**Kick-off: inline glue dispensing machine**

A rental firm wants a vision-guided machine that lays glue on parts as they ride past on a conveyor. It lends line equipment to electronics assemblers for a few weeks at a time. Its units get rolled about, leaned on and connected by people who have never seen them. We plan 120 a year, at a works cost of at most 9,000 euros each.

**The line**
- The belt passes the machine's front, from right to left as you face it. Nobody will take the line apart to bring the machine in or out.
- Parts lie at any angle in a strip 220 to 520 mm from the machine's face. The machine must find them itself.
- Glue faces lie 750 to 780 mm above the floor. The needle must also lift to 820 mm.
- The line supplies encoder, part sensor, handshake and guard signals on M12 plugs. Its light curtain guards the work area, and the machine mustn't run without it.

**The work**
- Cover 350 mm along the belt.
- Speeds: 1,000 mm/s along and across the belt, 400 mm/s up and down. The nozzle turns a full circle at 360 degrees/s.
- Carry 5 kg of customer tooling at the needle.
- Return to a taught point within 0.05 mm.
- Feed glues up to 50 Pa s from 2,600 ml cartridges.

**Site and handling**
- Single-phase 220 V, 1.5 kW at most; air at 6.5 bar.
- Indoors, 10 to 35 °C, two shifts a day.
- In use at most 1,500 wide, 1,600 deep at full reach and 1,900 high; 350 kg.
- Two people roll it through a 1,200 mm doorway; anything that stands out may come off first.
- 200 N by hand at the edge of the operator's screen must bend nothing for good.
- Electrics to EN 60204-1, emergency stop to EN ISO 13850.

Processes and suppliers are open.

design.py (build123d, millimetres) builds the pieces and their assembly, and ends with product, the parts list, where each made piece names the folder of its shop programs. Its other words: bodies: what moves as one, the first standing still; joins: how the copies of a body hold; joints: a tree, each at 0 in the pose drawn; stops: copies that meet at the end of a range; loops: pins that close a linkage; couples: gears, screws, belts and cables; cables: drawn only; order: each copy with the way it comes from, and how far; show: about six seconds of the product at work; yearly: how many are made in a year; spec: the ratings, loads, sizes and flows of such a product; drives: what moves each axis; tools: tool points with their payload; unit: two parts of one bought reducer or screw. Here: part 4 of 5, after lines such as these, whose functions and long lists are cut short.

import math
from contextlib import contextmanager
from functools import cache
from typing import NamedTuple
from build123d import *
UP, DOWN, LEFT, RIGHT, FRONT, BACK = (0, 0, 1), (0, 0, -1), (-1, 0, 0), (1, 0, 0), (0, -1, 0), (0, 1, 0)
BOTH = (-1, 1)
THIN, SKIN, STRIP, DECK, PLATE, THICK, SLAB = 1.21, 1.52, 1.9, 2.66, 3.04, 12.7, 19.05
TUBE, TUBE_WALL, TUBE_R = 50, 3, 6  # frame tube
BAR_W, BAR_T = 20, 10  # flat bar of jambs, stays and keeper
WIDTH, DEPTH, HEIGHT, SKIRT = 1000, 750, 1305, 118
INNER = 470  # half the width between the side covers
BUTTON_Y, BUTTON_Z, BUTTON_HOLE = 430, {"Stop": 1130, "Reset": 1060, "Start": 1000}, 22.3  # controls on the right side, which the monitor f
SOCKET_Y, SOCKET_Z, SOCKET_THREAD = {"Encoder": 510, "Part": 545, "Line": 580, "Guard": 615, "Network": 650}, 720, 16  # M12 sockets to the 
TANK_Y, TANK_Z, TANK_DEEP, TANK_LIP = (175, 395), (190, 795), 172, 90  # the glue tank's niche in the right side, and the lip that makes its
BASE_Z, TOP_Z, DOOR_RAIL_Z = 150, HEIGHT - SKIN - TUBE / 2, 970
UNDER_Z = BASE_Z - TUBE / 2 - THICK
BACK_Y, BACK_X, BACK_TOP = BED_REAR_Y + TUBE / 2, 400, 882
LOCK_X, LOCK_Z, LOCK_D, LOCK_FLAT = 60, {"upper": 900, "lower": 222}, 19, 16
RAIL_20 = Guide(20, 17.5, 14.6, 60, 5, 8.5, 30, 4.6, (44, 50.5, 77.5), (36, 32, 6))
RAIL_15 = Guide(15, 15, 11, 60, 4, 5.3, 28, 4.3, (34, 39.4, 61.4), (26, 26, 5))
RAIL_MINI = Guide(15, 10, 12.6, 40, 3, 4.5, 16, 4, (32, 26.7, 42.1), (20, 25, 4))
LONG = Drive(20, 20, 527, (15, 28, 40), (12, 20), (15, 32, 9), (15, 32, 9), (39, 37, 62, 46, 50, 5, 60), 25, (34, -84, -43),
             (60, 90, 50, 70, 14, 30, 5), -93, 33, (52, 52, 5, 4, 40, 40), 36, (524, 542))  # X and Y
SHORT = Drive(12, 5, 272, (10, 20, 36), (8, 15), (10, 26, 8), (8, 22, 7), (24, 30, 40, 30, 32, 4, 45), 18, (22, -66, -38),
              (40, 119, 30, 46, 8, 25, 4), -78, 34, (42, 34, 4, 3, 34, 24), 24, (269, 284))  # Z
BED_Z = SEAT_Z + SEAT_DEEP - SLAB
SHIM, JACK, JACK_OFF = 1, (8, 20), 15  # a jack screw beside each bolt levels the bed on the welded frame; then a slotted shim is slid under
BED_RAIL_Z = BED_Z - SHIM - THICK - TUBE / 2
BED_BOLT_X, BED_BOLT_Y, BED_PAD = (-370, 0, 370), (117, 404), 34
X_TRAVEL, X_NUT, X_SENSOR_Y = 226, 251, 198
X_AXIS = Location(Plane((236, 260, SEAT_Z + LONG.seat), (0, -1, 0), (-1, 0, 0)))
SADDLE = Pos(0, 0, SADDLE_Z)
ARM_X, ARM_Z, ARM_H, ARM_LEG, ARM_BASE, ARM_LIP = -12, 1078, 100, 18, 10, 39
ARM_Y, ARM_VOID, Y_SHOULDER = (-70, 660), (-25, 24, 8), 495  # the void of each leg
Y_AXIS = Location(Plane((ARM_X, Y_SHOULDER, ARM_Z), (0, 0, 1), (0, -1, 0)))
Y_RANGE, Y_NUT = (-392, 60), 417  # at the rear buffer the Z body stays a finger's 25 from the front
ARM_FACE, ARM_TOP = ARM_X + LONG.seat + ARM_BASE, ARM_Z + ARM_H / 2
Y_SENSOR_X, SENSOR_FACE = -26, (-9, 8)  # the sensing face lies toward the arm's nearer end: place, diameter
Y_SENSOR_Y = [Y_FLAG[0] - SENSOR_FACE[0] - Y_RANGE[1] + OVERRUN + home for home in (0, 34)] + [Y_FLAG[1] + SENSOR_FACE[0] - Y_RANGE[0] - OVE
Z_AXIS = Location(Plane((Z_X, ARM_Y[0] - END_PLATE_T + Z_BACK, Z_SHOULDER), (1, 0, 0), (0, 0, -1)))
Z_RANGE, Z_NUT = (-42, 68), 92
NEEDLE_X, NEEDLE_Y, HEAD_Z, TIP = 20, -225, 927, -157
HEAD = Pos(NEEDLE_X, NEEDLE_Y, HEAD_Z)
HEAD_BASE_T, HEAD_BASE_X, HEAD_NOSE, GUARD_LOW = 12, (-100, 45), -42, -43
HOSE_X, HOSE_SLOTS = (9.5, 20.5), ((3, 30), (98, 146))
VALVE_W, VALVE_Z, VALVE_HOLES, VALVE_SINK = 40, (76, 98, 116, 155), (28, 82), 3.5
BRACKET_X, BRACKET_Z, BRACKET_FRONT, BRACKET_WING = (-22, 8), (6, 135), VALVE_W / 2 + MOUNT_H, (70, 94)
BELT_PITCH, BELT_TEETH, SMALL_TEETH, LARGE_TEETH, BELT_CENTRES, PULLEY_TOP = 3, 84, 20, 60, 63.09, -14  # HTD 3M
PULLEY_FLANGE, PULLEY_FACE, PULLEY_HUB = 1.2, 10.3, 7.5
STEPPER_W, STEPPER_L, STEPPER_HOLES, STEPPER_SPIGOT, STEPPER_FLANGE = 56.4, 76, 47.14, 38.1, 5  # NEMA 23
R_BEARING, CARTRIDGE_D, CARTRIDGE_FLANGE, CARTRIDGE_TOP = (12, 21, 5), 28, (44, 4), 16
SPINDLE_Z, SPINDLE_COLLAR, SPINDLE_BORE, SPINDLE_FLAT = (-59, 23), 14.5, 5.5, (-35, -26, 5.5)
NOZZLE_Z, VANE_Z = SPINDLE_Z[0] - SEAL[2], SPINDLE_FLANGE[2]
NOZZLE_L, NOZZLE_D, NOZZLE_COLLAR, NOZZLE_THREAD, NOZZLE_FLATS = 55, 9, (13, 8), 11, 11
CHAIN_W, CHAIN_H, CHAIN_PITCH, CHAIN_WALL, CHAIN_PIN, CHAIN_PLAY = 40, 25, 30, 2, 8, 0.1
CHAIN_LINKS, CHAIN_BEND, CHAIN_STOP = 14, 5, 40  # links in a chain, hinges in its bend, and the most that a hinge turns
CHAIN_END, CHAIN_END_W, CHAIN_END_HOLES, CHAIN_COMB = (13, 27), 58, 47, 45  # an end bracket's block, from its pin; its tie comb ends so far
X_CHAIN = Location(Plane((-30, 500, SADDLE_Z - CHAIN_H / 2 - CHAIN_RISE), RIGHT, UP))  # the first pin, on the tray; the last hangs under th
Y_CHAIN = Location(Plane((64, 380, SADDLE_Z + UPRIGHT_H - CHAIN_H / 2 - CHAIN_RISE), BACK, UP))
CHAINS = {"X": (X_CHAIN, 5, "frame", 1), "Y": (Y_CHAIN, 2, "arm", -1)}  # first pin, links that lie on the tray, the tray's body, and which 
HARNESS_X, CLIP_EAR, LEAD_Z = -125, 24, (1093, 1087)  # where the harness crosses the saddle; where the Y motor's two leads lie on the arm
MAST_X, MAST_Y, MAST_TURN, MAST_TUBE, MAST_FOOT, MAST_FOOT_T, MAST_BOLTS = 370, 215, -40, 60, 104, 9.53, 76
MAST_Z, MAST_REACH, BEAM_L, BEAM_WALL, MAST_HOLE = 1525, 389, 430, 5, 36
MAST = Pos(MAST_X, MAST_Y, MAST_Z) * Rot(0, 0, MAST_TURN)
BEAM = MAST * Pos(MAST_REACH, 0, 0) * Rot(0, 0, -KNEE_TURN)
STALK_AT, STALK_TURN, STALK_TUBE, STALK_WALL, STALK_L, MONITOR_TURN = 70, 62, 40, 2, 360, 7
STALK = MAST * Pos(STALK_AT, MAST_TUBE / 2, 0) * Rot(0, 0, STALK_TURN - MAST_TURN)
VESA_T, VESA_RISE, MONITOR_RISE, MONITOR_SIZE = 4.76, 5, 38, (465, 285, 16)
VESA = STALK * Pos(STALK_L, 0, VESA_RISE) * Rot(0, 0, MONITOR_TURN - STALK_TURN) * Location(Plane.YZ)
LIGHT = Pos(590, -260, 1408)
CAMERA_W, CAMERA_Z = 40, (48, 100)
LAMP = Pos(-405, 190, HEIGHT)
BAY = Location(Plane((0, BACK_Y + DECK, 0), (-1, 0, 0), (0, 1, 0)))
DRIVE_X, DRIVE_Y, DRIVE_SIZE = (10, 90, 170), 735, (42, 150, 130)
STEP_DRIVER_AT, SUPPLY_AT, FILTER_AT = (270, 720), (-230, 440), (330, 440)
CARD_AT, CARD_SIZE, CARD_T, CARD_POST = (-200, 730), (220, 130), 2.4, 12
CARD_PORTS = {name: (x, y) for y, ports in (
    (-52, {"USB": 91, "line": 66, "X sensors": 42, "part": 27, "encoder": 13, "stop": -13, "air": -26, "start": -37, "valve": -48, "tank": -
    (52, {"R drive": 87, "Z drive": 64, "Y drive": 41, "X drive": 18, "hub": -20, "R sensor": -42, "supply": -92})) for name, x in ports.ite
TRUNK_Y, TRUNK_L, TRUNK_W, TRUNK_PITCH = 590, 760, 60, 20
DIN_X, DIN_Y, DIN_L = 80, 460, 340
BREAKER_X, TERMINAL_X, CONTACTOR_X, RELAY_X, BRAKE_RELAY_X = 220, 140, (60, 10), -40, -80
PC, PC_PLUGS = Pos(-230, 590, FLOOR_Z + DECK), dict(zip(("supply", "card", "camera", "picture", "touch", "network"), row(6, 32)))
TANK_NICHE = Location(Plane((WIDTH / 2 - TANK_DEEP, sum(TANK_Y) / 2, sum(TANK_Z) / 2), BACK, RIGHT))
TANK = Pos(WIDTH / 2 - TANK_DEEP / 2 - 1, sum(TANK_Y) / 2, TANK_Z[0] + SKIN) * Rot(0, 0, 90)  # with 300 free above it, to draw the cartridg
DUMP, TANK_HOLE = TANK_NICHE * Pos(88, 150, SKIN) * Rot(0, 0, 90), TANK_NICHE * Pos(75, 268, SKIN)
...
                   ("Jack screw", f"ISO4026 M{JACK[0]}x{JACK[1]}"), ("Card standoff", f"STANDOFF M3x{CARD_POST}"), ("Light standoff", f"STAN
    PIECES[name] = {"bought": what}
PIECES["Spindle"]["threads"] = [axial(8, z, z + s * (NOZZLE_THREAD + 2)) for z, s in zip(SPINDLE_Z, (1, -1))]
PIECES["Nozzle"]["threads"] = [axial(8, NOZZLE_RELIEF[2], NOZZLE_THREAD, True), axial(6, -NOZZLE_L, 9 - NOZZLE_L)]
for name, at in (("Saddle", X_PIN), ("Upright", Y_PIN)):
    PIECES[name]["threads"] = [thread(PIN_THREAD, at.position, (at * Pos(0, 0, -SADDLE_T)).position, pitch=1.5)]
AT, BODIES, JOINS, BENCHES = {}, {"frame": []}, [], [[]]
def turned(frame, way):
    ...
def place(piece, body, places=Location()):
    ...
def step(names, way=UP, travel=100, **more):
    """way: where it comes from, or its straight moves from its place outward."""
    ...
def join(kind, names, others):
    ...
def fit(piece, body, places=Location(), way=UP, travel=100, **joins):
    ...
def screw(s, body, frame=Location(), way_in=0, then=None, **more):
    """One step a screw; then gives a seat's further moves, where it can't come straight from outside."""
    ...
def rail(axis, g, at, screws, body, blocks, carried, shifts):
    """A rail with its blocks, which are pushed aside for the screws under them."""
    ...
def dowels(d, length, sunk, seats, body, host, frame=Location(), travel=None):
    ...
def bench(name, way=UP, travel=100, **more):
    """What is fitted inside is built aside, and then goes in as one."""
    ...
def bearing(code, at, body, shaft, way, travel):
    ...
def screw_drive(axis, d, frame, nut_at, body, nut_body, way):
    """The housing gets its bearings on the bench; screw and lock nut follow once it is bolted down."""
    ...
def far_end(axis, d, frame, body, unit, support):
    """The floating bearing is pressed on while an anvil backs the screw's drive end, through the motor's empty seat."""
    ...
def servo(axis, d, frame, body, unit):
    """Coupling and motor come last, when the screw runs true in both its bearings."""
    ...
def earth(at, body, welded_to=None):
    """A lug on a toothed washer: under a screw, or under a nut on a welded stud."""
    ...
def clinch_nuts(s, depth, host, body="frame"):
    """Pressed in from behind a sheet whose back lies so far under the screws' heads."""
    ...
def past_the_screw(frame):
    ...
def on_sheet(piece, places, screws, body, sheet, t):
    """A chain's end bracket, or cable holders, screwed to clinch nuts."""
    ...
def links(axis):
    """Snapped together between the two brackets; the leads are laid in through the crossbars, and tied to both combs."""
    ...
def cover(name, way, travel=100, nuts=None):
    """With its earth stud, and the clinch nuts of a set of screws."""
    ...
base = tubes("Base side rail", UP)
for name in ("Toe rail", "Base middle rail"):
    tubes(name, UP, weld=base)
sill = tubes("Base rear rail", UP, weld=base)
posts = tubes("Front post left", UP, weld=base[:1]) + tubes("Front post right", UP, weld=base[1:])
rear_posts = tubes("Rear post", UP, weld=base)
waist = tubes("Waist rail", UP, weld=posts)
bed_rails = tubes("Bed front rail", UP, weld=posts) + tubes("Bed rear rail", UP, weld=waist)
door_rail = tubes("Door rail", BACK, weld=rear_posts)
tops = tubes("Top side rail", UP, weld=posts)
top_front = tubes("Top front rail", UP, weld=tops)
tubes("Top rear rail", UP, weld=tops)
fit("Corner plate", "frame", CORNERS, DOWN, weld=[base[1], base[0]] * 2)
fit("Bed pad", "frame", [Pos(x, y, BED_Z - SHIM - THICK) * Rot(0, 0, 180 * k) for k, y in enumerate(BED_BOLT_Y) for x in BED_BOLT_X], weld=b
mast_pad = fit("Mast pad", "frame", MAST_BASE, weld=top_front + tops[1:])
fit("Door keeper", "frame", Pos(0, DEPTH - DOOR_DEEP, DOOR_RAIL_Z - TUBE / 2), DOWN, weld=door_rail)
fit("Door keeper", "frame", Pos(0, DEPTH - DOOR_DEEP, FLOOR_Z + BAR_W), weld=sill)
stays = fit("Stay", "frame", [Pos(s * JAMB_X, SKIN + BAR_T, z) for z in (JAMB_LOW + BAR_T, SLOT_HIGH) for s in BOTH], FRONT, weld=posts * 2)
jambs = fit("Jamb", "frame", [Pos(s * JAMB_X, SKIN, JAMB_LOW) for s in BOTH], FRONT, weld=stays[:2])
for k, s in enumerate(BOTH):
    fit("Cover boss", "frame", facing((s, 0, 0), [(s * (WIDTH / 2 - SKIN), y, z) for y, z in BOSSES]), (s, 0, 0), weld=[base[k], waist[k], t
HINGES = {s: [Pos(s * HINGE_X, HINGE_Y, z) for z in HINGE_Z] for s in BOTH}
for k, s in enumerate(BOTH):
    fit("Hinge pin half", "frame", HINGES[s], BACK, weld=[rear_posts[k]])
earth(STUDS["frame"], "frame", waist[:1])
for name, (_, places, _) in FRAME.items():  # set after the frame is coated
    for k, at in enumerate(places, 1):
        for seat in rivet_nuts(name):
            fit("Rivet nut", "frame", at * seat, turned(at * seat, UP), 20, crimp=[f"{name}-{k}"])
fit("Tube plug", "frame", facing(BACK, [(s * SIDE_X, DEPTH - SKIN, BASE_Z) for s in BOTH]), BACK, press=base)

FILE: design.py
for k, (foot, castor) in enumerate(zip(FEET, CASTORS), 1):
    step(place("Castor plate", "frame", castor) + place("Castor fork", f"fork {k}", castor) + place("Castor wheel", f"wheel {k}", castor * AXLE * Rot(90, 0, 0)), DOWN)
    screw(CASTOR_SCREWS, "frame", castor, then=lambda seat: [(0, seat.position.Y, 0), (0, 0, -150)])
for k, foot in enumerate(FEET, 1):
    with bench(f"foot {k}", DOWN):
        step(place("Foot", "frame", foot) + place("Foot pad", "frame", foot))
        fit("Foot nut", "frame", foot * Pos(0, 0, UNDER_Z - 10))

# the electrical bay
THROUGH_THE_DOORS = [(0, 0, BAR_W + 6), (0, 800, 0)]
with bench("floor", THROUGH_THE_DOORS):
    clinch_nuts(PC_SCREWS.out_of(PC), PC_SCREWS.grip + DECK, fit("Floor", "frame"))
screw(FLOOR_SCREWS, "frame")
with bench("backplate", [(0, 100, 0), *THROUGH_THE_DOORS]):
    backplate = fit("Backplate", "frame")
    fit("Card standoff", "frame", [CARD * s * Pos(0, 0, -CARD_T - CARD_POST) for s in CARD_SCREWS.seats], FRONT, press=backplate)
    for s in BACKPLATE_NUTS:
        clinch_nuts(s, s.grip + DECK, backplate)
    fit("Motion card", "frame", CARD, BACK)
    screw(CARD_SCREWS, "frame", CARD)
    for piece, (kind, at) in zip(["Servo drive"] * 3 + ["Stepper drive", "Power supply", "Mains filter"], BAY_UNITS):
        fit(piece, "frame", at, BACK)
    screw(BAY_SCREWS, "frame")
    fit("Wiring duct", "frame", TRUNK, BACK)
    screw(TRUNK_SCREWS, "frame", TRUNK)
    din = fit("DIN rail", "frame", DIN, BACK)
    screw(DIN_SCREWS, "frame", DIN)
    for piece, x in (("Circuit breaker", BREAKER_X), ("Terminal strip", TERMINAL_X), *(("Contactor", x) for x in CONTACTOR_X), ("Safety relay", RELAY_X), ("Brake relay", BRAKE_RELAY_X)):
        fit(piece, "frame", BAY * Pos(x, DIN_Y), BACK, snap=din)
    earth(MAIN_EARTH, "frame")
screw(BACK_FOOT_SCREWS, "frame")
screw(BACK_TOP_SCREWS, "frame")
fit("PC", "frame", PC, THROUGH_THE_DOORS)
screw(PC_SCREWS, "frame", PC)

# X axis
with bench("bed", [(0, 0, 10), (0, -500, 0)]):  # hoisted in, set down on its jack screws and levelled
    bed = fit("Bed", "frame", BED)
    fit("Jack screw", "frame", BED_JACKS, UP, 30)
for y, way, turn in zip(BED_BOLT_Y, (FRONT, BACK), (0, 180)):
    fit("Bed shim", "frame", [Pos(x, y, BED_Z - SHIM) * Rot(0, 0, turn) for x in BED_BOLT_X], way, 60)
screw(BED_SCREWS, "frame")
for k, at in enumerate(X_RAILS):
    rail("X", RAIL_20, at, X_RAIL_SCREWS, "frame", X_BLOCKS[2 * k:2 * k + 2], "saddle", (60, 60))
dowels(5, 16, 8, HOUSING_DOWELS, "frame", bed, X_AXIS)
X = screw_drive("X", LONG, X_AXIS, X_NUT_AT, "frame", "saddle", UP)
fit("X nut housing", "saddle", X_NUT_AT, LEFT, 290)
screw(nut_screws(LONG), "saddle", X_NUT_AT, then=past_the_screw(X_AXIS))
far_end("X", LONG, X_AXIS, "frame", X, "End support")
dowels(5, 16, 8, SUPPORT_DOWELS, "frame", bed, X_AXIS, 120)
screw(SUPPORT_SCREWS, "frame", X_AXIS)
servo("X", LONG, X_AXIS, "frame", X)
fit("Slot sensor", "frame", X_SENSORS)
screw(X_SENSOR_SCREWS, "frame")
fit("Pin bracket", "frame")
screw(PIN_BRACKET_SCREWS, "frame", way_in=90, then=lambda seat: [(0, -200, 0)])  # from the front, over the bracket
dowels(5, 16, 8, [r * RISER_DOWEL for r in RISERS], "saddle", fit("Riser block", "saddle", RISERS))
with bench("saddle", UP, 70):
    saddle = fit("Saddle", "saddle", SADDLE)
    dowels(6, 16, 8, UPRIGHT_DOWELS, "saddle", saddle, SADDLE)
    fit("Upright", "saddle", SADDLE)
    screw(UPRIGHT_SCREWS, "saddle", SADDLE)
    fit("Gusset", "saddle", [SADDLE * g for g in GUSSETS], LEFT)
    screw(each(GUSSETS, GUSSET_FOOT_SCREW), "saddle", SADDLE)
    screw(each(GUSSETS, GUSSET_SIDE_SCREWS), "saddle", SADDLE)
    fit("Index pin", "saddle", SADDLE * Y_PIN, LEFT)
    fit("X flag", "saddle", SADDLE, DOWN)
    screw(X_FLAG_SCREWS, "saddle", SADDLE)
screw(X_BLOCK_SCREWS, "saddle", way_in=80, then=lambda seat: [(0, 60, 0), (0, 0, 350)])
screw(CARRY_SCREWS[X_NUT_TOP], "saddle", X_NUT_AT)
with bench("X tray", [(0, 100, 0), (0, 0, -10), (0, 300, 0)]):
    on_sheet("Chain pin end", PINS["X"][0], TRAY_END_SCREWS["X"], "frame", fit("X chain tray", "frame"), DECK)
screw(X_TRAY_SCREWS, "frame")
with bench("X chain arm"):
    on_sheet("Chain eye end", PINS["X"][-1], SADDLE_END_SCREWS["X"], "saddle", fit("X chain arm", "saddle", SADDLE), PLATE)
screw(X_CHAIN_ARM_SCREWS, "saddle", SADDLE)
links("X")

# Y axis
with bench("arm", RIGHT, 80):
    arm = fit("Arm", "arm", Y_AXIS)
    dowels(5, 16, 8, HOUSING_DOWELS, "arm", arm, Y_AXIS)
    Y = screw_drive("Y", LONG, Y_AXIS, Y_NUT_AT, "arm", "saddle", LEFT)
    fit("Y nut housing", "saddle", Y_NUT_AT, FRONT, 190)
    screw(nut_screws(LONG), "saddle", Y_NUT_AT, then=past_the_screw(Y_AXIS))
    far_end("Y", LONG, Y_AXIS, "arm", Y, "End support")
    dowels(5, 16, 8, SUPPORT_DOWELS, "arm", arm, Y_AXIS, 40)
    screw(SUPPORT_SCREWS, "arm", Y_AXIS)
    servo("Y", LONG, Y_AXIS, "arm", Y)
    fit("Y cover", "arm", Y_AXIS, FRONT, 700)
    for s in Y_COVER_SCREWS:
        screw(s, "arm", Y_AXIS)
    for k, at in enumerate(Y_RAILS):
        rail("Y", RAIL_15, at, Y_RAIL_SCREWS, "arm", Y_BLOCKS[2 * k:2 * k + 2], "saddle", (60, 90))
    fit("Flat sensor", "arm", Y_SENSORS)
    screw(Y_SENSOR_SCREWS, "arm")
    fit("Sensor hub", "arm", HUB)
    screw(HUB_SCREWS, "arm")
    earth(ARM_STUD, "arm")
    fit("Lead clip", "arm", LEAD_CLIPS, RIGHT)
    screw(each(LEAD_CLIPS, LEAD_CLIP_SCREW), "arm")
    with bench("Y tray", RIGHT):
        tray = fit("Y chain tray", "arm")
        on_sheet("Chain pin end", PINS["Y"][0], TRAY_END_SCREWS["Y"], "arm", tray, SKIN)
        on_sheet("Harness clip", TRAY_CLIPS, each(TRAY_CLIPS, CLIP_SCREW), "arm", tray, SKIN)
    screw(Y_TRAY_SCREWS, "arm")
screw(Y_BLOCK_SCREWS, "saddle")
screw(CARRY_SCREWS[Y_NUT_TOP], "saddle", Y_NUT_AT)
fit("Y flag", "saddle", SADDLE, RIGHT)
screw(Y_FLAG_SCREWS, "saddle", SADDLE)
fit("Index pin", "saddle", SADDLE * X_PIN)  # only now, as it stands in the key's way to the arm's lower blocks
with bench("bridge", UP, 60):
    bridge = fit("Bridge", "saddle", SADDLE)
    on_sheet("Chain eye end", PINS["Y"][-1], SADDLE_END_SCREWS["Y"], "saddle", bridge, PLATE)
    on_sheet("Harness clip", BRIDGE_CLIPS, each(BRIDGE_CLIPS, CLIP_SCREW), "saddle", bridge, PLATE)
screw(BRIDGE_SCREWS, "saddle", SADDLE)
links("Y")
fit("Cable riser", "frame", Location(), FRONT, 100)
screw(RISER_SCREWS, "frame")

# the covers in front
cover("Knee panel", FRONT, 200)
for s in (TOE_SCREWS, RECESS_SCREWS, KNEE_SCREWS):
    screw(s, "frame")
cover("Front panel", FRONT, 200)
screw(FRONT_SCREWS, "frame")
cover("Lintel", FRONT, 200)
screw(LINTEL_SCREWS, "frame")
cover("Band", UP, nuts=BROW_SCREWS)
screw(BAND_SCREWS, "frame")
screw(BROW_SCREWS, "frame")

# Z axis
dowels(5, 16, 8, ARM_DOWELS, "arm", arm)
end_plate = fit("End plate", "arm", END_PLATE, FRONT)
screw(END_PLATE_SCREWS, "arm")
dowels(5, 16, 9, Z_BODY_DOWELS, "arm", end_plate, Z_AXIS)
with bench("Z unit", FRONT):
    fit("Z body", "arm", Z_AXIS)
    rail("Z", RAIL_MINI, Z_AXIS * Z_RAIL, Z_RAIL_SCREWS, "arm", [Z_AXIS * b for b in Z_BLOCK_AT], "head", (-64, 46))
    Z = screw_drive("Z", SHORT, Z_AXIS, Z_NUT_AT, "arm", "head", UP)
    fit("Slot sensor", "arm", [Z_AXIS * p for p in Z_SENSORS], LEFT)
    screw(Z_SENSOR_SCREWS, "arm", Z_AXIS)
screw(Z_BODY_SCREWS, "arm", Z_AXIS)
slider = fit("Z slider", "head", Z_NUT_AT, DOWN, 200)
screw(Z_BLOCK_SCREWS, "head", Z_AXIS)
screw(nut_screws(SHORT), "head", Z_NUT_AT)
far_end("Z", SHORT, Z_AXIS, "arm", Z, "Z end block")
screw(Z_END_SCREWS, "arm", Z_AXIS)
servo("Z", SHORT, Z_AXIS, "arm", Z)
fit("Z cover", "arm", Z_AXIS, FRONT)
for s in Z_COVER_SCREWS:
    screw(s, "arm", Z_AXIS)

# head and R axis
dowels(4, 14, 7, SLIDER_DOWELS, "head", slider, Z_AXIS)
with bench("head plate", FRONT):
    dowels(4, 14, 7, HEAD_BASE_DOWELS, "head", fit("Head plate", "head", HEAD), HEAD)
    fit("Head base", "head", HEAD, DOWN)
    screw(HEAD_BASE_SCREWS, "head", HEAD)
    fit("Solenoid valve", "head", HEAD * SOLENOID, BACK)
    screw(SOLENOID_SCREWS, "head", HEAD * SOLENOID)
    fit("Z flag", "head", HEAD, BACK)
    screw(Z_FLAG_SCREWS, "head", HEAD)
screw(SLIDER_SCREWS, "head", Z_AXIS)
BELT_Z = PULLEY_TOP - PULLEY_FLANGE - PULLEY_FACE / 2
SMALL_PULLEY = HEAD * STEPPER * Pos(0, 0, PULLEY_TOP + PULLEY_HUB) * Rot(180, 0, 0)

LARGE_PULLEY = HEAD * Pos(0, 0, PULLEY_TOP - PULLEY_HUB - PULLEY_FACE - 2 * PULLEY_FLANGE)
with bench("stepper"):
    stepper = step(place("Stepper", "head", HEAD * STEPPER) + place("Stepper shaft", "R motor", HEAD * STEPPER))
    small = fit("Motor pulley", "R motor", SMALL_PULLEY, DOWN)
    fit("Set screw", "R motor", SMALL_PULLEY * facing(RIGHT, [(8.5, 0, PULLEY_HUB / 2)])[0], RIGHT, 10)
fit("Nut M5", "head", [HEAD * seat * Pos(0, 0, -STEPPER_SCREWS.grip) * Rot(180, 0, 0) for seat in STEPPER_SCREWS.seats], DOWN)
screw(STEPPER_SCREWS, "head", HEAD)
with bench("cartridge", UP, 35):
    cartridge = fit("Cartridge", "head", HEAD)
    for z, way in ((CARTRIDGE_TOP - R_BEARING[2], UP), (-HEAD_BASE_T, DOWN)):
        join("press", bearing("6801", HEAD * Pos(0, 0, z), "head", "spindle", way, 10)[1], cartridge)
screw(CARTRIDGE_SCREWS, "head", HEAD)
fit("Spindle", "spindle", HEAD)
fit("Vane", "spindle", HEAD * VANE)
screw(VANE_SCREWS, "spindle", HEAD * VANE)
fit("Spindle spacer", "spindle", HEAD * Pos(0, 0, PULLEY_TOP), DOWN)
large = fit("Spindle pulley", "spindle", LARGE_PULLEY, DOWN)
fit("Set screw", "spindle", LARGE_PULLEY * facing(RIGHT, [(SPINDLE_FLAT[2] + 5, 0, PULLEY_HUB / 2)])[0], RIGHT, 10)
with bench("valve bracket", UP, 160):
    fit("Valve bracket", "head", HEAD)
    fit("Slot sensor", "head", HEAD * R_SENSOR, FRONT)
    screw(R_SENSOR_SCREWS, "head", HEAD)
    for at in MOUNTS:
        step([name for part in ("stud plate", "rubber", "nut plate") for name in place(f"Mount {part}", "head", HEAD * at)], FRONT, 20)
screw(BRACKET_SCREWS, "head", HEAD)
belt = place("Belt", "head", HEAD * Pos(0, 0, BELT_Z))
BENCHES[-1].append({"put": belt, "in_place": "wound"})  # an endless belt, slipped over the flanges while the stepper is slid in
fit("Sealing ring", "spindle", HEAD * Pos(0, 0, SPINDLE_Z[1]), FRONT)
step(place("Swivel body", "head", HEAD) + place("Swivel rotor", "spindle", HEAD), UP, 15)
fit("Valve", "head", HEAD, UP, 20)
screw(VALVE_SCREWS, "head", HEAD)
fit("Belt guard", "head", HEAD * GUARD, DOWN)
screw(GUARD_SCREWS, "head", HEAD)
fit("Sealing ring", "spindle", HEAD * Pos(0, 0, NOZZLE_Z), DOWN, 20)
fit("Nozzle", "spindle", HEAD * Pos(0, 0, NOZZLE_Z), DOWN, 20)
adapter = fit("Luer adapter", "spindle", HEAD * Pos(0, 0, NOZZLE_Z - NOZZLE_L), DOWN, 20)
fit("Needle", "spindle", HEAD * Pos(0, 0, NOZZLE_Z - NOZZLE_L - 15), DOWN, 20, press=adapter)  # the Luer lock's half turn draws it on


# sides, roof and rear
def control(piece, at, way):
    fit(f"{piece} button", "frame", at, way, 30)
    fit(f"{piece} contacts", "frame", at * Pos(0, 0, -SKIN), [-v for v in way], 30)


def side_cover(sheet_name, side):
    sheet, x = fit(sheet_name, "frame", Pos(side * WIDTH / 2, 0, 0)), INNER if side > 0 else SKIN - WIDTH / 2
    for strip in ("Front edge strip", "Rear edge strip"):  # TIG, ground flush
        fit(strip, "frame", Pos(x, 0, 0), (-side, 0, 0), weld=sheet)
    return sheet


NICHE_FACE = NICHE * Pos(0, 0, SKIN)
with bench("left cover", LEFT, 200):
    sheet = side_cover("Side sheet left", -1)
    niche = fit("Niche", "frame", NICHE, RIGHT, weld=sheet)
    fit("Niche grommet", "frame", NICHE_FACE * Pos(*AIR_HOLE_AT), LEFT, 20, snap=niche)
    fit("Fan", "frame", FANS, RIGHT)
    screw(FAN_SCREWS, "frame")
    fit("Filter regulator", "frame", NICHE_FACE * Pos(*REGULATOR_AT), LEFT)
    screw(REGULATOR_SCREWS, "frame", NICHE_FACE)
    control("Isolator", NICHE_FACE * Pos(*ISOLATOR_AT), LEFT)
    control("Stop", facing(LEFT, [(-WIDTH / 2, BUTTON_Y, BUTTON_Z["Stop"])])[0], LEFT)
    inlet = fit("Mains inlet", "frame", NICHE_FACE * Pos(*INLET_AT), LEFT, snap=niche)
    fit("Inlet boot", "frame", NICHE_FACE * Pos(*INLET_AT), RIGHT, press=inlet)
    earth(STUDS["left cover"], "frame", niche)
screw(SIDE_SCREWS[-1], "frame")
with bench("right cover", RIGHT, 200):
    sheet = side_cover("Side sheet right", 1)
    niche = fit("Tank niche", "frame", TANK_NICHE, LEFT, weld=sheet)
    for s in TANK_NICHE_NUTS:
        clinch_nuts(s, s.grip + SKIN, niche)
    fit("Tank grommet", "frame", TANK_HOLE, RIGHT, 20, snap=niche)
    fit("Solenoid valve", "frame", DUMP, RIGHT, 200)
    screw(SOLENOID_SCREWS, "frame", DUMP)
    earth(STUDS["right cover"], "frame", sheet)
    for piece, z in BUTTON_Z.items():
        control(piece, facing(RIGHT, [(WIDTH / 2, BUTTON_Y, z)])[0], RIGHT)
    for name, at in SOCKETS.items():
        fit(f"{name} socket", "frame", at, RIGHT, 30)
    fit("Socket nut", "frame", list(SOCKETS.values()), LEFT, 30)
screw(SIDE_SCREWS[1], "frame")
fit("Glue tank", "frame", TANK, [(0, 0, TANK_LIP + 10), (300, 0, 0)])
screw(TANK_SCREWS, "frame", TANK, 390, lambda seat: [(300, 0, 0)])
cover("Roof", UP, nuts=LAMP_SCREWS)
screw(ROOF_SCREWS, "frame")
lamp = step(place("Lamp body", "frame", LAMP) + place("Lamp lens", "frame", LAMP))
join("press", lamp[1:], lamp[:1])  # the lens sits on the unit's own bayonet
screw(LAMP_SCREWS, "frame")
LOCKS = {s: {f"{hand} {level} lock": Location(Plane((s * LOCK_X, DEPTH, z), across, BACK)) for (level, z), across in zip(LOCK_Z.items(), (LEFT, RIGHT))}
         for s, hand in zip(BOTH, ("left", "right"))}
for s, hand in zip(BOTH, ("left", "right")):  # each door is hung wide open
    with bench(f"{hand} door", [(0, 0, 25), (0, 200, 0)], turn={"at": list(HINGES[s][0].position), "axis": [0, 0, -s], "angle": 180}):
        leaf = fit(f"Door {hand}", f"{hand} door", door_at(s))
        fit("Hinge socket half", f"{hand} door", HINGES[s], BACK, weld=leaf)
        earth(STUDS[f"{hand} door"], f"{hand} door", leaf)
        for lock, at in LOCKS[s].items():
            step(place("Lock barrel", f"{hand} door", at) + place("Lock core", lock, at), BACK)
            fit("Lock nut 19", f"{hand} door", at, FRONT)
    for lock, at in LOCKS[s].items():
        through_the_hatch = [(0, 0, DOOR_RAIL_Z + 80 - at.position.Z), (0, 200, 0)]
        fit("Lock tongue", lock, at, [(0, -30, 0), *through_the_hatch])
        screw(TONGUE_SCREW, lock, at, 30, lambda seat: through_the_hatch)
cover("Rear hatch", BACK)
screw(HATCH_SCREWS, "frame")

# mast, light, camera and monitor
dowels(6, 16, 8, MAST_DOWELS, "frame", mast_pad, MAST_BASE)
with bench("mast"):
    foot = fit("Mast foot", "frame", MAST_BASE)
    post = fit("Mast post", "frame", MAST * Rot(0, -90, 0), weld=foot)
    mast_arm = fit("Mast arm", "frame", MAST, weld=post)
    fit("Mast gusset", "frame", MAST * Pos(MAST_TUBE / 2, 0, -MAST_TUBE / 2), turned(MAST, RIGHT), weld=post + mast_arm)
    beam = fit("Mast beam", "frame", BEAM, weld=mast_arm)
    fit("Beam cap", "frame", BEAM * Pos(BEAM_L, 0, 0) * Rot(0, 90, 0), FRONT, weld=beam)
    stalk = fit("Monitor stalk", "frame", STALK, weld=mast_arm)
    fit("Monitor plate", "frame", VESA, weld=stalk)
screw(MAST_SCREWS, "frame", MAST_BASE)
fit("Beam grommet", "frame", BEAM * BEAM_EXIT, LEFT, 20, snap=beam)
fit("Stalk grommet", "frame", STALK * STALK_EXIT, DOWN, 20, snap=stalk)
fit("Monitor", "frame", VESA * Pos(0, 0, VESA_T), RIGHT)
screw(VESA_SCREWS, "frame", VESA)
fit("Cross bar", "frame", LIGHT, DOWN)
screw(CROSS_SCREWS, "frame", LIGHT)
fit("Camera plate", "frame", LIGHT, LEFT)
screw(CAMERA_PLATE_SCREWS, "frame", LIGHT)
fit("Camera", "frame", LIGHT, LEFT)
screw(CAMERA_SCREWS, "frame", LIGHT)
fit("Lens", "frame", LIGHT * Pos(0, 0, CAMERA_Z[0]), DOWN)
with bench("light", DOWN):
    back = fit("Light back", "frame", LIGHT)
    for turn, way in ((0, FRONT), (180, BACK)):  # TIG
        fit("Light rim", "frame", LIGHT * Rot(0, 0, turn), way, weld=back)
    fit("Light standoff", "frame", [LIGHT * s * Pos(0, 0, -LIGHT_POST - DIFFUSER_T) for s in DIFFUSER_SCREWS.seats], press=back)
    clinch_nuts(DIMMER_SCREWS.out_of(LIGHT * DIMMER), DIMMER_SCREWS.grip + PLATE, back)
    fit("Light grommet", "frame", LIGHT * LED_EXIT, UP, 20, snap=back)
    fit("Hanger", "frame", [LIGHT * h for h in HANGERS])
    screw(each(HANGERS, HANGER_FOOT_SCREWS), "frame", LIGHT)
    fit("Dimmer", "frame", LIGHT * DIMMER)
    screw(DIMMER_SCREWS, "frame", LIGHT * DIMMER)
    fit("LED bar", "frame", [LIGHT * Pos(0, y, -PLATE) for y in LED_Y], DOWN, glue=back)
    fit("Light sleeve", "frame", LIGHT, DOWN, glue=back)
    fit("Diffuser", "frame", LIGHT, DOWN)
    screw(DIFFUSER_SCREWS, "frame", LIGHT)
screw(each(HANGERS, HANGER_TOP_SCREWS), "frame", LIGHT)


# ================================================================ cables and hoses
# Supply rails
#   220 V AC, 10 A (6.8 A drawn): fused inlet under its boot > isolator > breaker with 30 mA residual current trip > filter > terminals
#   Earth: inlet > bolt on the backplate > DIN rail and its earth terminals > a stud on the frame, on each cover and on each door; the arm has its own wire
#   220 V drives, 6 A: terminals > contactor 1 > contactor 2 > three servo drives (each 2.8 A, 8.4 A peak; 0.75 mm2 motor leads)
#   24 V DC, 14.6 A: power supply > fused terminals > motion card 1 A, safety relay and fans 0.6 A, PC 2.5 A, monitor 0.9 A, light 1.5 A
#   24 V behind the contactors, 4.6 A: fused terminal > a pole of each contactor > stepper drive 4.2 A, and the brake relay with the Z brake 0.35 A
#   24 V coils, 0.2 A: card > third contact of the safety relay > the card's 0.5 A fuse > dispensing solenoid and dump valve
# What drives or reads what
#   X, Y, Z motors and encoders: their servo drives, by a motor and an encoder cable each; Y and Z through the chains
#   Z brake, 24 V 0.3 A: contact of the brake relay, whose coil the Z drive's brake output switches; it closes when the contactors drop
#   R stepper: stepper drive, through the chains; step, direction and 24 V enable of all four drives: motion card, which reads each drive's alarm by itself
#   X sensors: card, by their leads; Y and Z sensors: hub on the arm, and its trunk to the card; R sensor, pressure switch and start button: card
# dispensing solenoid, dump valve, lamp, camera trigger and the dimmer's setting: outputs of the card; card, camera: PC
#   Sockets to the line: the conveyor's encoder, the part sensor, and the handshake with the belt's run contact go to the card, and the network to the PC.
#   Both stop buttons and the guard socket, in series on both channels, and reset button: safety relay, which holds both contactors in, feeds the coils and tells the card.
#   The head works in the open: the machine doesn't start until the line's light curtain and stop buttons are plugged into the guard socket.
# Air, 6.5 bar in: filter regulator, 5.5 bar > dump valve, which vents all behind it on a stop > tee on the tank > solenoid valve > dispensing valve; tee > the tank's regulator, 4 bar
# Glue: tank > hose 8 x 6 in the chains' outer corner, clear of the bay > valve > rotary union > spindle > nozzle > needle
# The cores that run together are drawn as one cable, and each ends at its unit's plug or row of terminals
CABLES = []
BLACK, GREY_LEAD, ORANGE, RED, EARTH, AIR, GLUE = "black rubber", "light grey rubber", "orange rubber", "red rubber", "green rubber", "blue plastic", "black plastic"
COLUMN, LAYER, BEND = 7, 6.5, 3.2  # pitches of the lanes in the harness; bend radius in diameters


def on(body, *points, frame=Location(), r=None):
    """Corners of a cable's way: the body that carries each, its place, and its radius if that isn't the least."""
    return [(body, (frame * Pos(*p)).position, r) for p in points]


def fixed(*points, **how):
    return on("frame", *points, **how)


def legs(corners):
    return [(b[1] - a[1]).normalized() for a, b in zip(corners, corners[1:])]


def course(d, corners):
    """The points that a cable runs through, each with its body and direction."""
    ways = legs(corners)
    through = [(*corners[0][:2], ways[0])]
    for (body, p, r), a, b in zip(corners[1:], ways, ways[1:]):
        back = (r or BEND * d) * math.tan(math.radians(a.get_angle(b)) / 2)
        for spot, way in ((p - a * back, a), (p + b * back, b)):
            if (spot - through[-1][1]).length > 0.5:
                through.append((body, spot, way))
    return through + [(*corners[-1][:2], ways[-1])]


def lay(d, finish, through):
    CABLES.append({"d": d, "finish": finish, "through": [[body, [round(v, 2) for v in p], [round(v, 4) for v in way]] for body, p, way in through]})


def cable(d, finish, corners):
    lay(d, finish, course(d, corners))


def abreast(corners, offset):
    """One lane of a bundle: offset is where it lies beside the first leg."""
    ways, off = legs(corners), Vector(offset)
    lane = [(corners[0][0], corners[0][1] + off, corners[0][2])]
    for (body, p, r), a, b in zip(corners[1:], ways, ways[1:] + ways[-1:]):
        shift, inward = off - a * (off.dot(b) / (1 + a.dot(b))), b - a * a.dot(b)
        lane.append((body, p + shift, r and r - (off.dot(inward.normalized()) if inward.length > 1e-6 else 0)))
        off = shift - b * shift.dot(b)
    return lane


def in_chain(axis, u, v):
    """Through the middle of each link, from the tray to the saddle."""
    return [(f"{axis} link {k}", (at * Pos(CHAIN_PITCH / 2, u, v)).position, Vector(turned(at, RIGHT))) for k, at in enumerate(PINS[axis][:-1], 1)]


def in_bracket(body, axis, end, u=0, v=0):
    return on(body, ((1 if end else -1) * sum(CHAIN_END) / 2, u, v), frame=PINS[axis][end])


# the harness from the bay through both chains to the arm
XC, YC, X_TOP, Y_TOP = X_CHAIN.position, Y_CHAIN.position, PINS["X"][-1].position.Z, PINS["Y"][-1].position.Z
HARNESS_Y, HARNESS_REAR, HARNESS_FRONT, HARNESS_TOP, HARNESS_R = 640, 425, 100, Y_TOP + CHAIN_H + PLATE, 36
BAY_RUN = fixed((HARNESS_X, HARNESS_Y, 840), (HARNESS_X, HARNESS_Y, XC.Z), (HARNESS_X, XC.Y, XC.Z), r=HARNESS_R) + in_bracket("frame", "X", 0)
SADDLE_RUN = (in_bracket("saddle", "X", -1)
              + on("saddle", (HARNESS_X, XC.Y, X_TOP), (HARNESS_X, HARNESS_REAR, X_TOP), (HARNESS_X, HARNESS_REAR, HARNESS_TOP), (HARNESS_X, HARNESS_FRONT, HARNESS_TOP),
                   (-62, HARNESS_FRONT, HARNESS_TOP), (15, HARNESS_FRONT, Y_TOP), (YC.X, HARNESS_FRONT, Y_TOP), r=HARNESS_R)
              + in_bracket("saddle", "Y", -1))


def harness(d, finish, start, column, layer, end, under_the_bed=False):
    """Column 0 to 3 counts from the arm outward, and layer -1 to 1 upward, where the cable leaves the Y chain."""
    u, v = (column - 1.5) * COLUMN, layer * LAYER
    first = fixed((start[-1][1].X, XC.Y + u, XC.Z + v)) + in_bracket("frame", "X", 0, u, v) if under_the_bed else abreast(BAY_RUN, (u, v, 0))
    last = in_bracket("arm", "Y", 0, -u, v)
    lay(d, finish, course(d, start + first) + in_chain("X", u, v) + course(d, abreast(SADDLE_RUN, (0, u, -v)))
        + [(body, p, -way) for body, p, way in in_chain("Y", -u, v)[::-1]] + course(d, last + end(*last[0][1])))


# the bay: wires leave a unit upward into the wiring duct, or forward from a plug
PLATE_Y = BACK_Y + DECK
DUCT_LANES = iter([(PLATE_Y + 18 + 7 * (k % 6), TRUNK_Y - 14 + 7 * (k // 6 % 5)) for k in range(90)])


def terminal(x, z):
    return lambda y, h: fixed((x, min(y, PLATE_Y + 28), z), (x, y, h))


def plug(x, front, z, out):
    return lambda y, h: fixed((x, front, z), (x, front + out, z), (x, front + out, h), (x, y, h))


def card(port, out=70):
    at = (CARD * Pos(*CARD_PORTS[port], CARD_T)).position
    return plug(at.X, at.Y, at.Z, out + 22 + 10 * (CARD_PORTS[port][1] > 0))


def duct_end(side, corners):
    return lambda y, h: corners(y, h) + fixed((side * SIDE_RUN, y, h))


def wire(d, finish, start, end):
    y, h = next(DUCT_LANES)
    out, back = start(y, h), end(y, h)[::-1]
    cable(d, finish, out + back[(out[-1][1] - back[0][1]).length < 2 * BEND * d:])


def drive_plug(k, kind):
    x, z = {"motor": (7, -50), "brake": (13, -30), "mains": (13, 8), "encoder": (-7, -54), "control": (-13, 0)}[kind]
    return x - DRIVE_X[k], PLATE_Y + DRIVE_SIZE[2] + 20, DRIVE_Y + z


def to_harness(x, y, z):
    return fixed((x, y, z), (x, HARNESS_Y, z))


def strip(k):
    return terminal(20 * k - TERMINAL_X - 40, DIN_Y + 37)


def contactor(k, pole):
    return terminal(((-80, -60, -40), (-20, 0, 0))[k][pole], DIN_Y + 39)


def pc_port(name):
    x, y, z = (PC * Pos(PC_PLUGS[name], 104, 30)).position
    return plug(x, y, z, 22)


def button(name, side=1, beside=0):
    out, run, at, z = side * (WIDTH / 2 - SKIN - 50), side * (SIDE_RUN - beside / 2), BUTTON_Y + beside, BUTTON_Z[name]
    return duct_end(side, lambda y, h: fixed((out, at, z), (run, at, z), (run, y, z - 60)))


def line_socket(name):
    return duct_end(1, lambda y, h: fixed((SOCKET_BACK, SOCKET_Y[name], SOCKET_Z), (SIDE_RUN + 20, SOCKET_Y[name], SOCKET_Z), (SIDE_RUN, y, SOCKET_Z - 60)))


SIDE_RUN, SOCKET_BACK = 410, WIDTH / 2 - 19
RELAY, BRAKE_RELAY = terminal(-RELAY_X, DIN_Y + 49.5), terminal(-BRAKE_RELAY_X, DIN_Y + 39)
SUPPLY_TOP, STEP_PLUG = SUPPLY_AT[1] + 57.5, (-STEP_DRIVER_AT[0], PLATE_Y + 90, STEP_DRIVER_AT[1])
LIVE, _, GROUND = ((NICHE_FACE * Pos(*INLET_AT) * Pos(*tab)).position for tab in INLET_TABS)
ISOLATOR, LUG = (NICHE * Pos(*ISOLATOR_AT, -40)).position, (MAIN_EARTH * Pos(18, 0, 3.3)).position
WIRE_Y = PLATE_Y + 28
cable(7, BLACK, fixed(LIVE, (ISOLATOR.X + 35, LIVE.Y, LIVE.Z), (ISOLATOR.X + 35, LIVE.Y, ISOLATOR.Z), (ISOLATOR.X + 10, LIVE.Y, ISOLATOR.Z)))
cable(3.5, EARTH, fixed(GROUND, GROUND + (25, 0, 0), (GROUND.X + 25, LUG.Y + 60, GROUND.Z), (LUG.X, LUG.Y + 40, LUG.Z + 28), LUG + (0, 0, 28), LUG))
cable(7, BLACK, fixed(ISOLATOR + (0, 0, 20), (ISOLATOR.X, ISOLATOR.Y, 532), (ISOLATOR.X, WIRE_Y, 532), (-BREAKER_X, WIRE_Y, 532), (-BREAKER_X, WIRE_Y, DIN_Y + 41)))
cable(7, BLACK, fixed((-BREAKER_X, WIRE_Y, DIN_Y - 41), (-BREAKER_X, WIRE_Y, 365), (-FILTER_AT[0], WIRE_Y, 365), (-FILTER_AT[0], WIRE_Y, FILTER_AT[1] - 42)))
wire(6, BLACK, terminal(10 - FILTER_AT[0], FILTER_AT[1] + 42), strip(0))
wire(5, BLACK, strip(0), terminal(140, SUPPLY_TOP))
wire(5, RED, terminal(160, SUPPLY_TOP), strip(4))
wire(6, BLACK, strip(1), contactor(0, 0))
wire(4, RED, strip(3), contactor(0, 1))
cable(6, BLACK, fixed((-CONTACTOR_X[0], WIRE_Y, DIN_Y - 39), (-CONTACTOR_X[0], WIRE_Y, 390), (-CONTACTOR_X[1], WIRE_Y, 390), (-CONTACTOR_X[1], WIRE_Y, DIN_Y - 39)))
wire(4, RED, strip(4), RELAY)
wire(4, RED, strip(3), card("supply"))
wire(4, RED, strip(2), pc_port("supply"))
wire(3, GREY_LEAD, RELAY, contactor(0, 2))
wire(3, GREY_LEAD, RELAY, contactor(1, 2))
wire(4, GREY_LEAD, RELAY, card("stop"))
wire(4, GREY_LEAD, pc_port("card"), card("USB"))
wire(4, RED, contactor(1, 0), plug(STEP_PLUG[0] + 3, STEP_PLUG[1], STEP_PLUG[2] - 42, 25))
wire(4, GREY_LEAD, card("R drive"), plug(STEP_PLUG[0] - 3, STEP_PLUG[1], STEP_PLUG[2] + 26, 35))
for k, axis in enumerate("XYZ"):
    wire(5, BLACK, contactor(1, k > 0), plug(*drive_plug(k, "mains"), 25))
    wire(4, GREY_LEAD, card(f"{axis} drive"), plug(*drive_plug(k, "control"), 25))
wire(3, RED, contactor(1, 0), BRAKE_RELAY)
wire(3, GREY_LEAD, BRAKE_RELAY, plug(*drive_plug(2, "brake"), 25))
for start, end in ((button("Stop", -1), RELAY), (line_socket("Guard"), RELAY), (button("Reset"), RELAY), (button("Start"), card("start")),
                   (line_socket("Encoder"), card("encoder")), (line_socket("Part"), card("part")), (line_socket("Line"), card("line")), (line_socket("Network"), pc_port("network"))):
    wire(4, GREY_LEAD, start, end)
cable(4, GREY_LEAD, fixed((WIDTH / 2 - SKIN - 50, BUTTON_Y + 10, BUTTON_Z["Stop"]), (SIDE_RUN - 5, BUTTON_Y + 10, BUTTON_Z["Stop"]), (SIDE_RUN - 5, SOCKET_Y["Guard"], 1000),
                          (SIDE_RUN - 5, SOCKET_Y["Guard"], SOCKET_Z + 3), (SOCKET_BACK, SOCKET_Y["Guard"], SOCKET_Z + 3)))
for fan, side in zip(FANS, (1, -1)):
    for finish, rise in ((RED, 30), (BLACK, 33)):
        x, y0, z = fan.position + (FAN_T, side * 38, rise)
        wire(2, finish, duct_end(-1, lambda y, h: fixed((x, y0, z), (-SIDE_RUN, y0, z))), strip(2))
for k, sensor in enumerate(X_SENSORS):
    x, y0, z = sensor.position + (0, 13, 3)
    wire(2.5, BLACK, duct_end(-1, lambda y, h: fixed((x, y0, z), (x, y0 + 9 + 3 * k, z), (-SIDE_RUN, y0 + 9 + 3 * k, z), (-SIDE_RUN, y, z))), card("X sensors"))
x, y0, z = LAMP.position
wire(4, GREY_LEAD, duct_end(-1, lambda y, h: fixed((x, y0, z + 104), (x, y0, 1220), (-SIDE_RUN, y, 1220))), card("lamp"))

# earth wires; those of the doors hang in a loop beside the hinges
for name, stud in STUDS.items():
    lug, beyond = ((stud * Pos(x, 0, 4.3)).position for x in (18, 50))
    side = math.copysign(1, lug.X)
    if "door" in name:
        way = lambda y, h: on(name, lug, lug - (0, 0, 130)) + fixed((side * SIDE_RUN, 680, lug.Z - 130), (side * SIDE_RUN, 680, 640), (side * SIDE_RUN, y + 25, h))
    elif name in PIECES:  # the covers in front, on top and behind: down the left side, past the end of the bed
        drop = 260 if lug.Y < BACK_Y / 2 else 500
        way = lambda y, h: fixed(lug, beyond, (-SIDE_RUN, drop, lug.Z), (-SIDE_RUN, drop, h))
    else:
        way = lambda y, h: fixed(lug, beyond, (side * (SIDE_RUN - 8), lug.Y - 30, beyond.Z), (side * SIDE_RUN, y + 25, h))
    wire(3, EARTH, duct_end(side, way), strip(1))

# air: round the backplate's edge, and across the front compartment to the tank's niche
PORTS = (-8, 9, 30), (8, 9, 30), (-52, 6, 12)  # a solenoid valve's two fittings and its coil
HOLE_Y, HOLE_Z = tuple((NICHE * Pos(*AIR_HOLE_AT)).position)[1:]
OUTLET, TEE = (NICHE_FACE * Pos(REGULATOR_AT[0] - 35, REGULATOR_AT[1], 27)).position, (TANK * Pos(45, 0, 365)).position
DUMP_OUT, DUMP_IN, DUMP_COIL = ((DUMP * Pos(*p)).position for p in PORTS)


def tank_hole(y, z, outside):
    """Through the niche's grommet, from the front compartment to so far outside."""
    return fixed((-45, y, z), (outside, y, z), frame=Pos(TANK_HOLE.position))


way = tank_hole(-3.5, -3.5, 56)
cable(6, AIR, fixed(OUTLET, (OUTLET.X, HOLE_Y + 2, OUTLET.Z), (OUTLET.X, HOLE_Y + 2, HOLE_Z), (-380, HOLE_Y + 2, HOLE_Z), (-380, HOLE_Y + 2, 500), (-440, 470, 500),
                    (-440, way[0][1].Y, 500), (way[0][1].X, way[0][1].Y, 500)) + way + fixed(DUMP_IN + (26, 0, 0), DUMP_IN))
cable(6, AIR, fixed(DUMP_OUT, (TEE.X - 6, DUMP_OUT.Y, DUMP_OUT.Z), TEE + (-6, 0, 44), TEE - (6, 0, 0)))
x, y0, z = OUTLET + (12, -17, 20)
wire(2.5, BLACK, lambda y, h: fixed((x, y0, z), (x, y0, HOLE_Z), (x, HOLE_Y - 3.5, HOLE_Z), (-345, HOLE_Y - 3.5, HOLE_Z), (-345, HOLE_Y - 3.5, h), (-345, y, h)), card("air"))
way, y0 = tank_hole(1.5, -6.5, 40), (TANK_Y[1] + BACK_Y) / 2
wire(2.5, BLACK, card("tank"), duct_end(1, lambda y, h: fixed(DUMP_COIL, DUMP_COIL - (0, 0, 20), DUMP_COIL + (28, 18, -20), DUMP_COIL + (28, 18, 110))
                                        + way[::-1] + fixed((way[0][1].X, y0, way[0][1].Z), (way[0][1].X, y0, h), (SIDE_RUN, y0, h))))

# X motor
for (px, py, pz), kind, d, finish in zip(plugs(LONG), ("motor", "encoder"), (5.5, 5), (ORANGE, BLACK)):
    x, y, z = (X_AXIS * Pos(sum(px) / 2, sum(py) / 2, LONG.flange + pz[0])).position
    at, lift = drive_plug(0, kind), 7 * (kind == "motor")
    side, rear, high, round_the_end = SIDE_RUN + 6, 612 + lift, 836 - lift, SIDE_RUN + 30
    cable(d, finish, fixed(at, (at[0], rear, at[2]), (at[0], rear, high), (side, rear, high), (side, rear, z + lift), (side, 500, z + lift), (round_the_end, 440, z + lift),
                           (round_the_end, y, z + lift), (x, y, z)))

# Y motor: back along the arm's face in two holders, and over and under the motor to its plugs
x0, REAR = ARM_FACE + 3, ARM_Y[1] + 8
MOTOR, ENCODER = ((Y_AXIS * Pos(px[0] + k * (px[1] - px[0]), sum(py) / 2, LONG.flange + z)).position for (px, py, (z, _)), k in zip(plugs(LONG), (0.5, 0)))
for kind, d, finish, column, z0, turn, rise, beyond, at in (("motor", 5.5, ORANGE, 1, LEAD_Z[0], 297, 9, ARM_TOP + 2, MOTOR),
                                                            ("encoder", 5, BLACK, 0, LEAD_Z[1], 305, 7, ARM_Z - 42, Vector(ENCODER.X, REAR, ENCODER.Z))):
    harness(d, finish, to_harness(*drive_plug(1, kind)), column, 1, lambda x, y, z: on(
        "arm", (x, turn, z), (x0, turn, z0 + rise), (x0, 340, z0 + rise), (x0, 400, z0), (x0, REAR, z0), (x0, REAR, beyond), (at.X, REAR, beyond),
        *[(at.X, REAR, at.Z)] * (kind == "motor"), at))

# Z motor: along the tray in its holders, and up behind the Z body
x, z = -BRAKE_RELAY_X, DIN_Y - 39
starts = to_harness(*drive_plug(2, "motor")), fixed((x, WIRE_Y, z), (x, WIRE_Y, z - 30), (x, HARNESS_Y, z - 30), (x, HARNESS_Y, 640), (HARNESS_X + 60, HARNESS_Y, 772)), to_harness(*drive_plug(2, "encoder"))
for (px, py, pz), start, d, (column, layer), lane in zip(plugs(SHORT), starts, (5.5, 3.5, 5), ((2, 1), (2, 0), (3, 1)), (16, 21, 26)):
    at, front = (Z_AXIS * Pos(sum(px) / 2, py[0], SHORT.flange + sum(pz) / 2)).position, ARM_Y[0] - 8 + LAYER * (layer - 1)
    harness(d, BLACK, start, column, layer, lambda x, y, z: on("arm", (x, front, z), (x, front, ARM_TOP), (lane, ARM_Y[0] - 8, ARM_TOP + 80), (lane, ARM_Y[0] - 8, at.Z), at))

# the arm's own earth
at = (ARM_STUD * Pos(18, 0, 3.3)).position
harness(3, EARTH, fixed(LUG + (2, 0, 0), LUG + (2, 0, 40), (LUG.X, WIRE_Y + 50, LUG.Z + 40), (LUG.X - 20, WIRE_Y + 50, 660), (HARNESS_X - 60, HARNESS_Y, 760)), 0, 0,
        lambda x, y, z: on("arm", (x, 250, z), (x, 250, at.Z), (at.X, 250, at.Z), at))

# sensors of Y and Z
HUB_X, HUB_Y, HUB_Z = HUB.position + (0, 0, 3.5)


def from_card(port, high):
    at = (CARD * Pos(*CARD_PORTS[port], CARD_T)).position
    return fixed(at, (at.X, HARNESS_Y, at.Z), (HARNESS_X + 60, HARNESS_Y, high))


harness(5, GREY_LEAD, from_card("hub", 790), 1, 0, lambda x, y, z: on("arm", (x, 225, z), (x, 225, HUB_Z), (HUB_X + 7, 225, HUB_Z), (HUB_X + 7, HUB_Y + 23, HUB_Z)))
cable(2.5, BLACK, on("arm", (Y_SENSOR_X + 6, HUB_Y + 14, HUB_Z), (HUB_X - 11, HUB_Y + 14, HUB_Z)))
for y, x in zip(Y_SENSOR_Y[1:], (HUB_X - 8, HUB_X - 4)):
    cable(2.5, BLACK, on("arm", (Y_SENSOR_X + 6, y, HUB_Z), (x, y, HUB_Z), (x, HUB_Y + 23, HUB_Z)))
for k, sensor in enumerate(Z_SENSORS):
    x, y, z = (Z_AXIS * sensor * Pos(-13, 0, 3)).position
    high, rear = HUB_Z + 2 - 1.5 * k, HUB_Y - 32 - 3 * (k == 0)
    rise = [(x, y + 9, z), (x - 3 * (k - 1), y + 9, high + 8.5)] if k else []
    cable(2.5, BLACK, on("arm", (x, y, z), *rise, (x, rear, high), (HUB_X - 7 + 6 * k, rear, high), (HUB_X - 7 + 6 * k, HUB_Y - 23, high)))


# to the head: along the tray, and in a hanging loop behind the head plate
def loop(low, front, *corners):
    """corners: the way on from the loop's front leg, in the head's frame."""
    def way(x, y, z):
        rear, last = ARM_Y[0] - 6 - (z - YC.Z), on("head", *corners, frame=HEAD)
        return (on("arm", (x, rear, z), (x, rear, z - 40)) + on("head", (x, rear, low), (last[0][1].X, NEEDLE_Y + front, low)) + last)
    return way


HOSE = sum(HOSE_X) / 2
INLET, OUTLET, COIL = ((SOLENOID * Pos(*p)).position for p in PORTS)
SPOUT, UNDER_BED = (TANK * Pos(0, 0, 338)).position, BED_RAIL_Z + TUBE / 2 + 5
way = tank_hole(0, 4.5, SPOUT.X - TANK_HOLE.position.X)[::-1]
harness(8, GLUE, fixed(SPOUT, (SPOUT.X, SPOUT.Y, 700)) + way + fixed((HARNESS_X, 325, way[0][1].Z), (HARNESS_X, 325, UNDER_BED)), 0, -1,
        loop(925, 105, (HOSE, 105, VALVE_Z[1] + 8), (HOSE, VALVE_W / 2 + 10, VALVE_Z[1] + 8)), True)
way = tank_hole(4, -2.5, TEE.X + 6 - TANK_HOLE.position.X)[::-1]
harness(4, AIR, fixed(TEE + (6, 0, 0), (TEE.X + 6, TEE.Y, 700)) + way + fixed((HARNESS_X - 11, 335, way[0][1].Z), (HARNESS_X - 11, 335, UNDER_BED)), 1, -1,
        loop(935, 119, (INLET.X, 119, INLET.Z), INLET), True)
cable(4, AIR, on("head", OUTLET, (OUTLET.X, 119, OUTLET.Z), (HOSE, 119, 146), (HOSE, 85, 138), (HOSE, VALVE_W / 2 + 10, 138), frame=HEAD))
harness(3, BLACK, from_card("valve", 784), 3, -1, loop(930, COIL.Y, COIL))
harness(4.5, BLACK, to_harness(STEP_PLUG[0], STEP_PLUG[1], STEP_PLUG[2] - 20), 2, -1,
        loop(895, 100, (HOSE, 100, 9), (HOSE, 70, 9), (HOSE, 48, 3.2), (-26, 40, 3.2), (-BELT_CENTRES, 50, 3.2), (-BELT_CENTRES, 50, 66), (-BELT_CENTRES, STEPPER_W / 2 + 7, 66)))
harness(2.5, BLACK, from_card("R sensor", 778), 3, 0, loop(900, 92, (HOSE + 2, 92, 22), (HOSE + 2, BRACKET_FRONT - 3, 22), (3.5, BRACKET_FRONT - 3, 22)))

# through the riser and the mast
MAST_WAY = fixed((SIDE_RUN, WIRE_Y, 700), (SIDE_RUN, WIRE_Y, TANK_Z[1] + 18), (SIDE_RUN, 89, TANK_Z[1] + 18), (SIDE_RUN, 89, 1225), (MAST_X, MAST_Y, 1225), (MAST_X, MAST_Y, MAST_Z), r=HARNESS_R)


def mast_lead(d, finish, lane, layer, start, corners):
    """Three leads lie side by side, with two above and two below them."""
    y, h = next(DUCT_LANES)
    way = abreast(MAST_WAY + fixed((STALK_AT - 28, 0, 0), frame=MAST), (6 * lane, 5 * layer, 0))[:-1]
    cable(d, finish, start(y, h) + fixed((SIDE_RUN + 6 * lane, y, h)) + way + corners)


def beam_way(along, up, x, y, z):
    """Out through the beam's grommet, and down to a plug on the light."""
    out = BEAM_EXIT * Pos(0, 0, 20)
    turn = (LIGHT.inverse() * BEAM * Pos(along, 0, up) * out).position
    return fixed((up + along, 0, up), (out.position.X + along, 0, up), frame=BEAM) + fixed((x, turn.Y, turn.Z), (x, y, z), frame=LIGHT)


def stalk_way(side):
    x, y = STALK_EXIT.position.X + 3.5 * side, 4.5 * side
    return fixed((-MAST_TUBE / 2, y, 0), (x, y, 0), (x, y, VESA_RISE - 74), frame=STALK) + fixed((8 * side, -74, -25), (8 * side, -74, 18.4), frame=VESA)


mast_lead(4, GREY_LEAD, -0.5, -1, card("light"), beam_way(-3.5, -3.5, -20, 150, 54))
mast_lead(4, RED, -0.5, 1, strip(3), beam_way(3.5, -3.5, -60, 150, 54))
mast_lead(5, GREY_LEAD, -1, 0, pc_port("camera"), beam_way(-3.5, 3.5, -3, 8, CAMERA_Z[1] + 5))
mast_lead(3, BLACK, 0, 0, card("trigger"), beam_way(3.5, 3.5, 3, 8, CAMERA_Z[1] + 5))
mast_lead(4, RED, 0.5, 1, strip(2), stalk_way(-1))
mast_lead(4, GREY_LEAD, 0.5, -1, pc_port("touch"), stalk_way(0))
mast_lead(5, GREY_LEAD, 1, 0, pc_port("picture"), stalk_way(1))
wire(4, GREY_LEAD, button("Stop", -1, 10), button("Stop"))  # from the left stop button on to the right one
x, y, _ = LED_EXIT.position
for finish, side in ((RED, 1), (BLACK, -1)):  # plus along the right ends of the bars, minus along the left
    end = side * (LED_L / 2 + 1)
    cable(2, finish, fixed((DIMMER.position.X + 40, y + 1.5 * side, 20), (x, y + 1.5 * side, 20), (x, y + 1.5 * side, -18), (0.9 * end, y, -12), (end, LED_Y[4], -4.5), frame=LIGHT))
    for pair in zip(LED_Y, LED_Y[1:]):
        cable(2, finish, fixed(*[(end, bar, -4.5) for bar in pair], frame=LIGHT))


# ================================================================ how it moves
def slide(name, on, moves, at, axis, travel):
    return {"name": name, "type": "slide", "on": on, "moves": moves, "at": list(at.position), "axis": list(axis), "range": list(travel)}


def hinge(name, on, at, axis, **more):
    return {"name": name, "type": "hinge", "on": on, "moves": name, "at": list(at.position), "axis": list(axis)} | more


def thrust(torque, d):
    """Newtons at the nut for a motor's N m, at 90% efficiency."""
    return round(2000 * math.pi * 0.9 * torque / d.lead)


JOINTS = [
    slide("X", "frame", "saddle", X_BLOCKS[0], RIGHT, (-X_TRAVEL, X_TRAVEL)),
    slide("Y", "saddle", "arm", Y_BLOCKS[0], BACK, Y_RANGE),
    slide("Z", "arm", "head", Z_AXIS * Z_BLOCK_AT[0], UP, Z_RANGE),
    hinge("R", "head", HEAD, UP, moves="spindle", range=[-180, 180]),
    hinge("X screw", "frame", X_AXIS, RIGHT),
    hinge("Y screw", "arm", Y_AXIS, BACK),
    hinge("Z screw", "arm", Z_AXIS, UP),
    hinge("R motor", "head", HEAD * STEPPER, UP),
]
for axis, (_, _, tray, _) in CHAINS.items():
    for k, (at, turn) in enumerate(zip(PINS[axis], chain_turns(axis)), 1):
        JOINTS.append(hinge(f"{axis} link {k}", f"{axis} link {k - 1}" if k > 1 else tray, at, turned(at, FRONT), range=[-turn, CHAIN_STOP - turn], limp=True))

for s, hand in zip(BOTH, ("left", "right")):
    JOINTS.append(hinge(f"{hand} door", "frame", HINGES[s][0], (0, 0, -s), range=[0, 183], after=dict.fromkeys(LOCKS[s], 90), lifts_off=True))
    for (lock, at), way in zip(LOCKS[s].items(), (s, -s)):
        core = BODIES[lock][0]
        JOINTS.append(hinge(lock, f"{hand} door", at, (0, way, 0), range=[0, 90], holds_by=[core.replace("core", "barrel"), core]))
for k, castor in enumerate(CASTORS, 1):
    JOINTS += [hinge(f"fork {k}", "frame", castor, UP), hinge(f"wheel {k}", f"fork {k}", castor * AXLE, BACK)]


def rolled(axis, n):
    _, lying, _, sign = CHAINS[axis]
    turns = enumerate(zip(chain_turns(axis), chain_turns(axis, sign * n)), 1)
    return {axis: 2 * CHAIN_PITCH * n} | {f"{axis} link {k}": now - drawn for k, (drawn, now) in turns if k not in (lying + sign * n + CHAIN_BEND // 2 + 1, CHAIN_LINKS)}


def show(*corners):
    moves = []
    for a, b in zip(((0, 0, 0, 0), *corners), corners):
        count = max(abs(b[0] - a[0]), abs(b[1] - a[1]), 2)
        for k in range(1, count + 1):
            x, y, z, r = (p + (q - p) * k / count for p, q in zip(a, b))
            moves.append({"move": rolled("X", round(x)) | rolled("Y", round(y)) | {"Z": round(z, 1), "R": round(r, 1)}, "seconds": 0.2, "steady": True})
    return moves


if __name__ == "__main__":
    assembly = Compound(children=[
        *[p * make_base_side_rail() for p in AT["Base side rail"]],  # Base side rail
        AT["Toe rail"][0] * make_toe_rail(),  # Toe rail-1
        AT["Base middle rail"][0] * make_base_middle_rail(),  # Base middle rail-1
        AT["Base rear rail"][0] * make_base_rear_rail(),  # Base rear rail-1
        AT["Front post left"][0] * make_front_post_left(),  # Front post left-1
        AT["Front post right"][0] * make_front_post_right(),  # Front post right-1
        *[p * make_rear_post() for p in AT["Rear post"]],  # Rear post
        *[p * make_waist_rail() for p in AT["Waist rail"]],  # Waist rail
        AT["Bed front rail"][0] * make_bed_front_rail(),  # Bed front rail-1
        AT["Bed rear rail"][0] * make_bed_rear_rail(),  # Bed rear rail-1
        AT["Door rail"][0] * make_door_rail(),  # Door rail-1
        *[p * make_top_side_rail() for p in AT["Top side rail"]],  # Top side rail
        AT["Top front rail"][0] * make_top_front_rail(),  # Top front rail-1
        AT["Top rear rail"][0] * make_top_rear_rail(),  # Top rear rail-1
        *[p * make_corner_plate() for p in AT["Corner plate"]],  # Corner plate
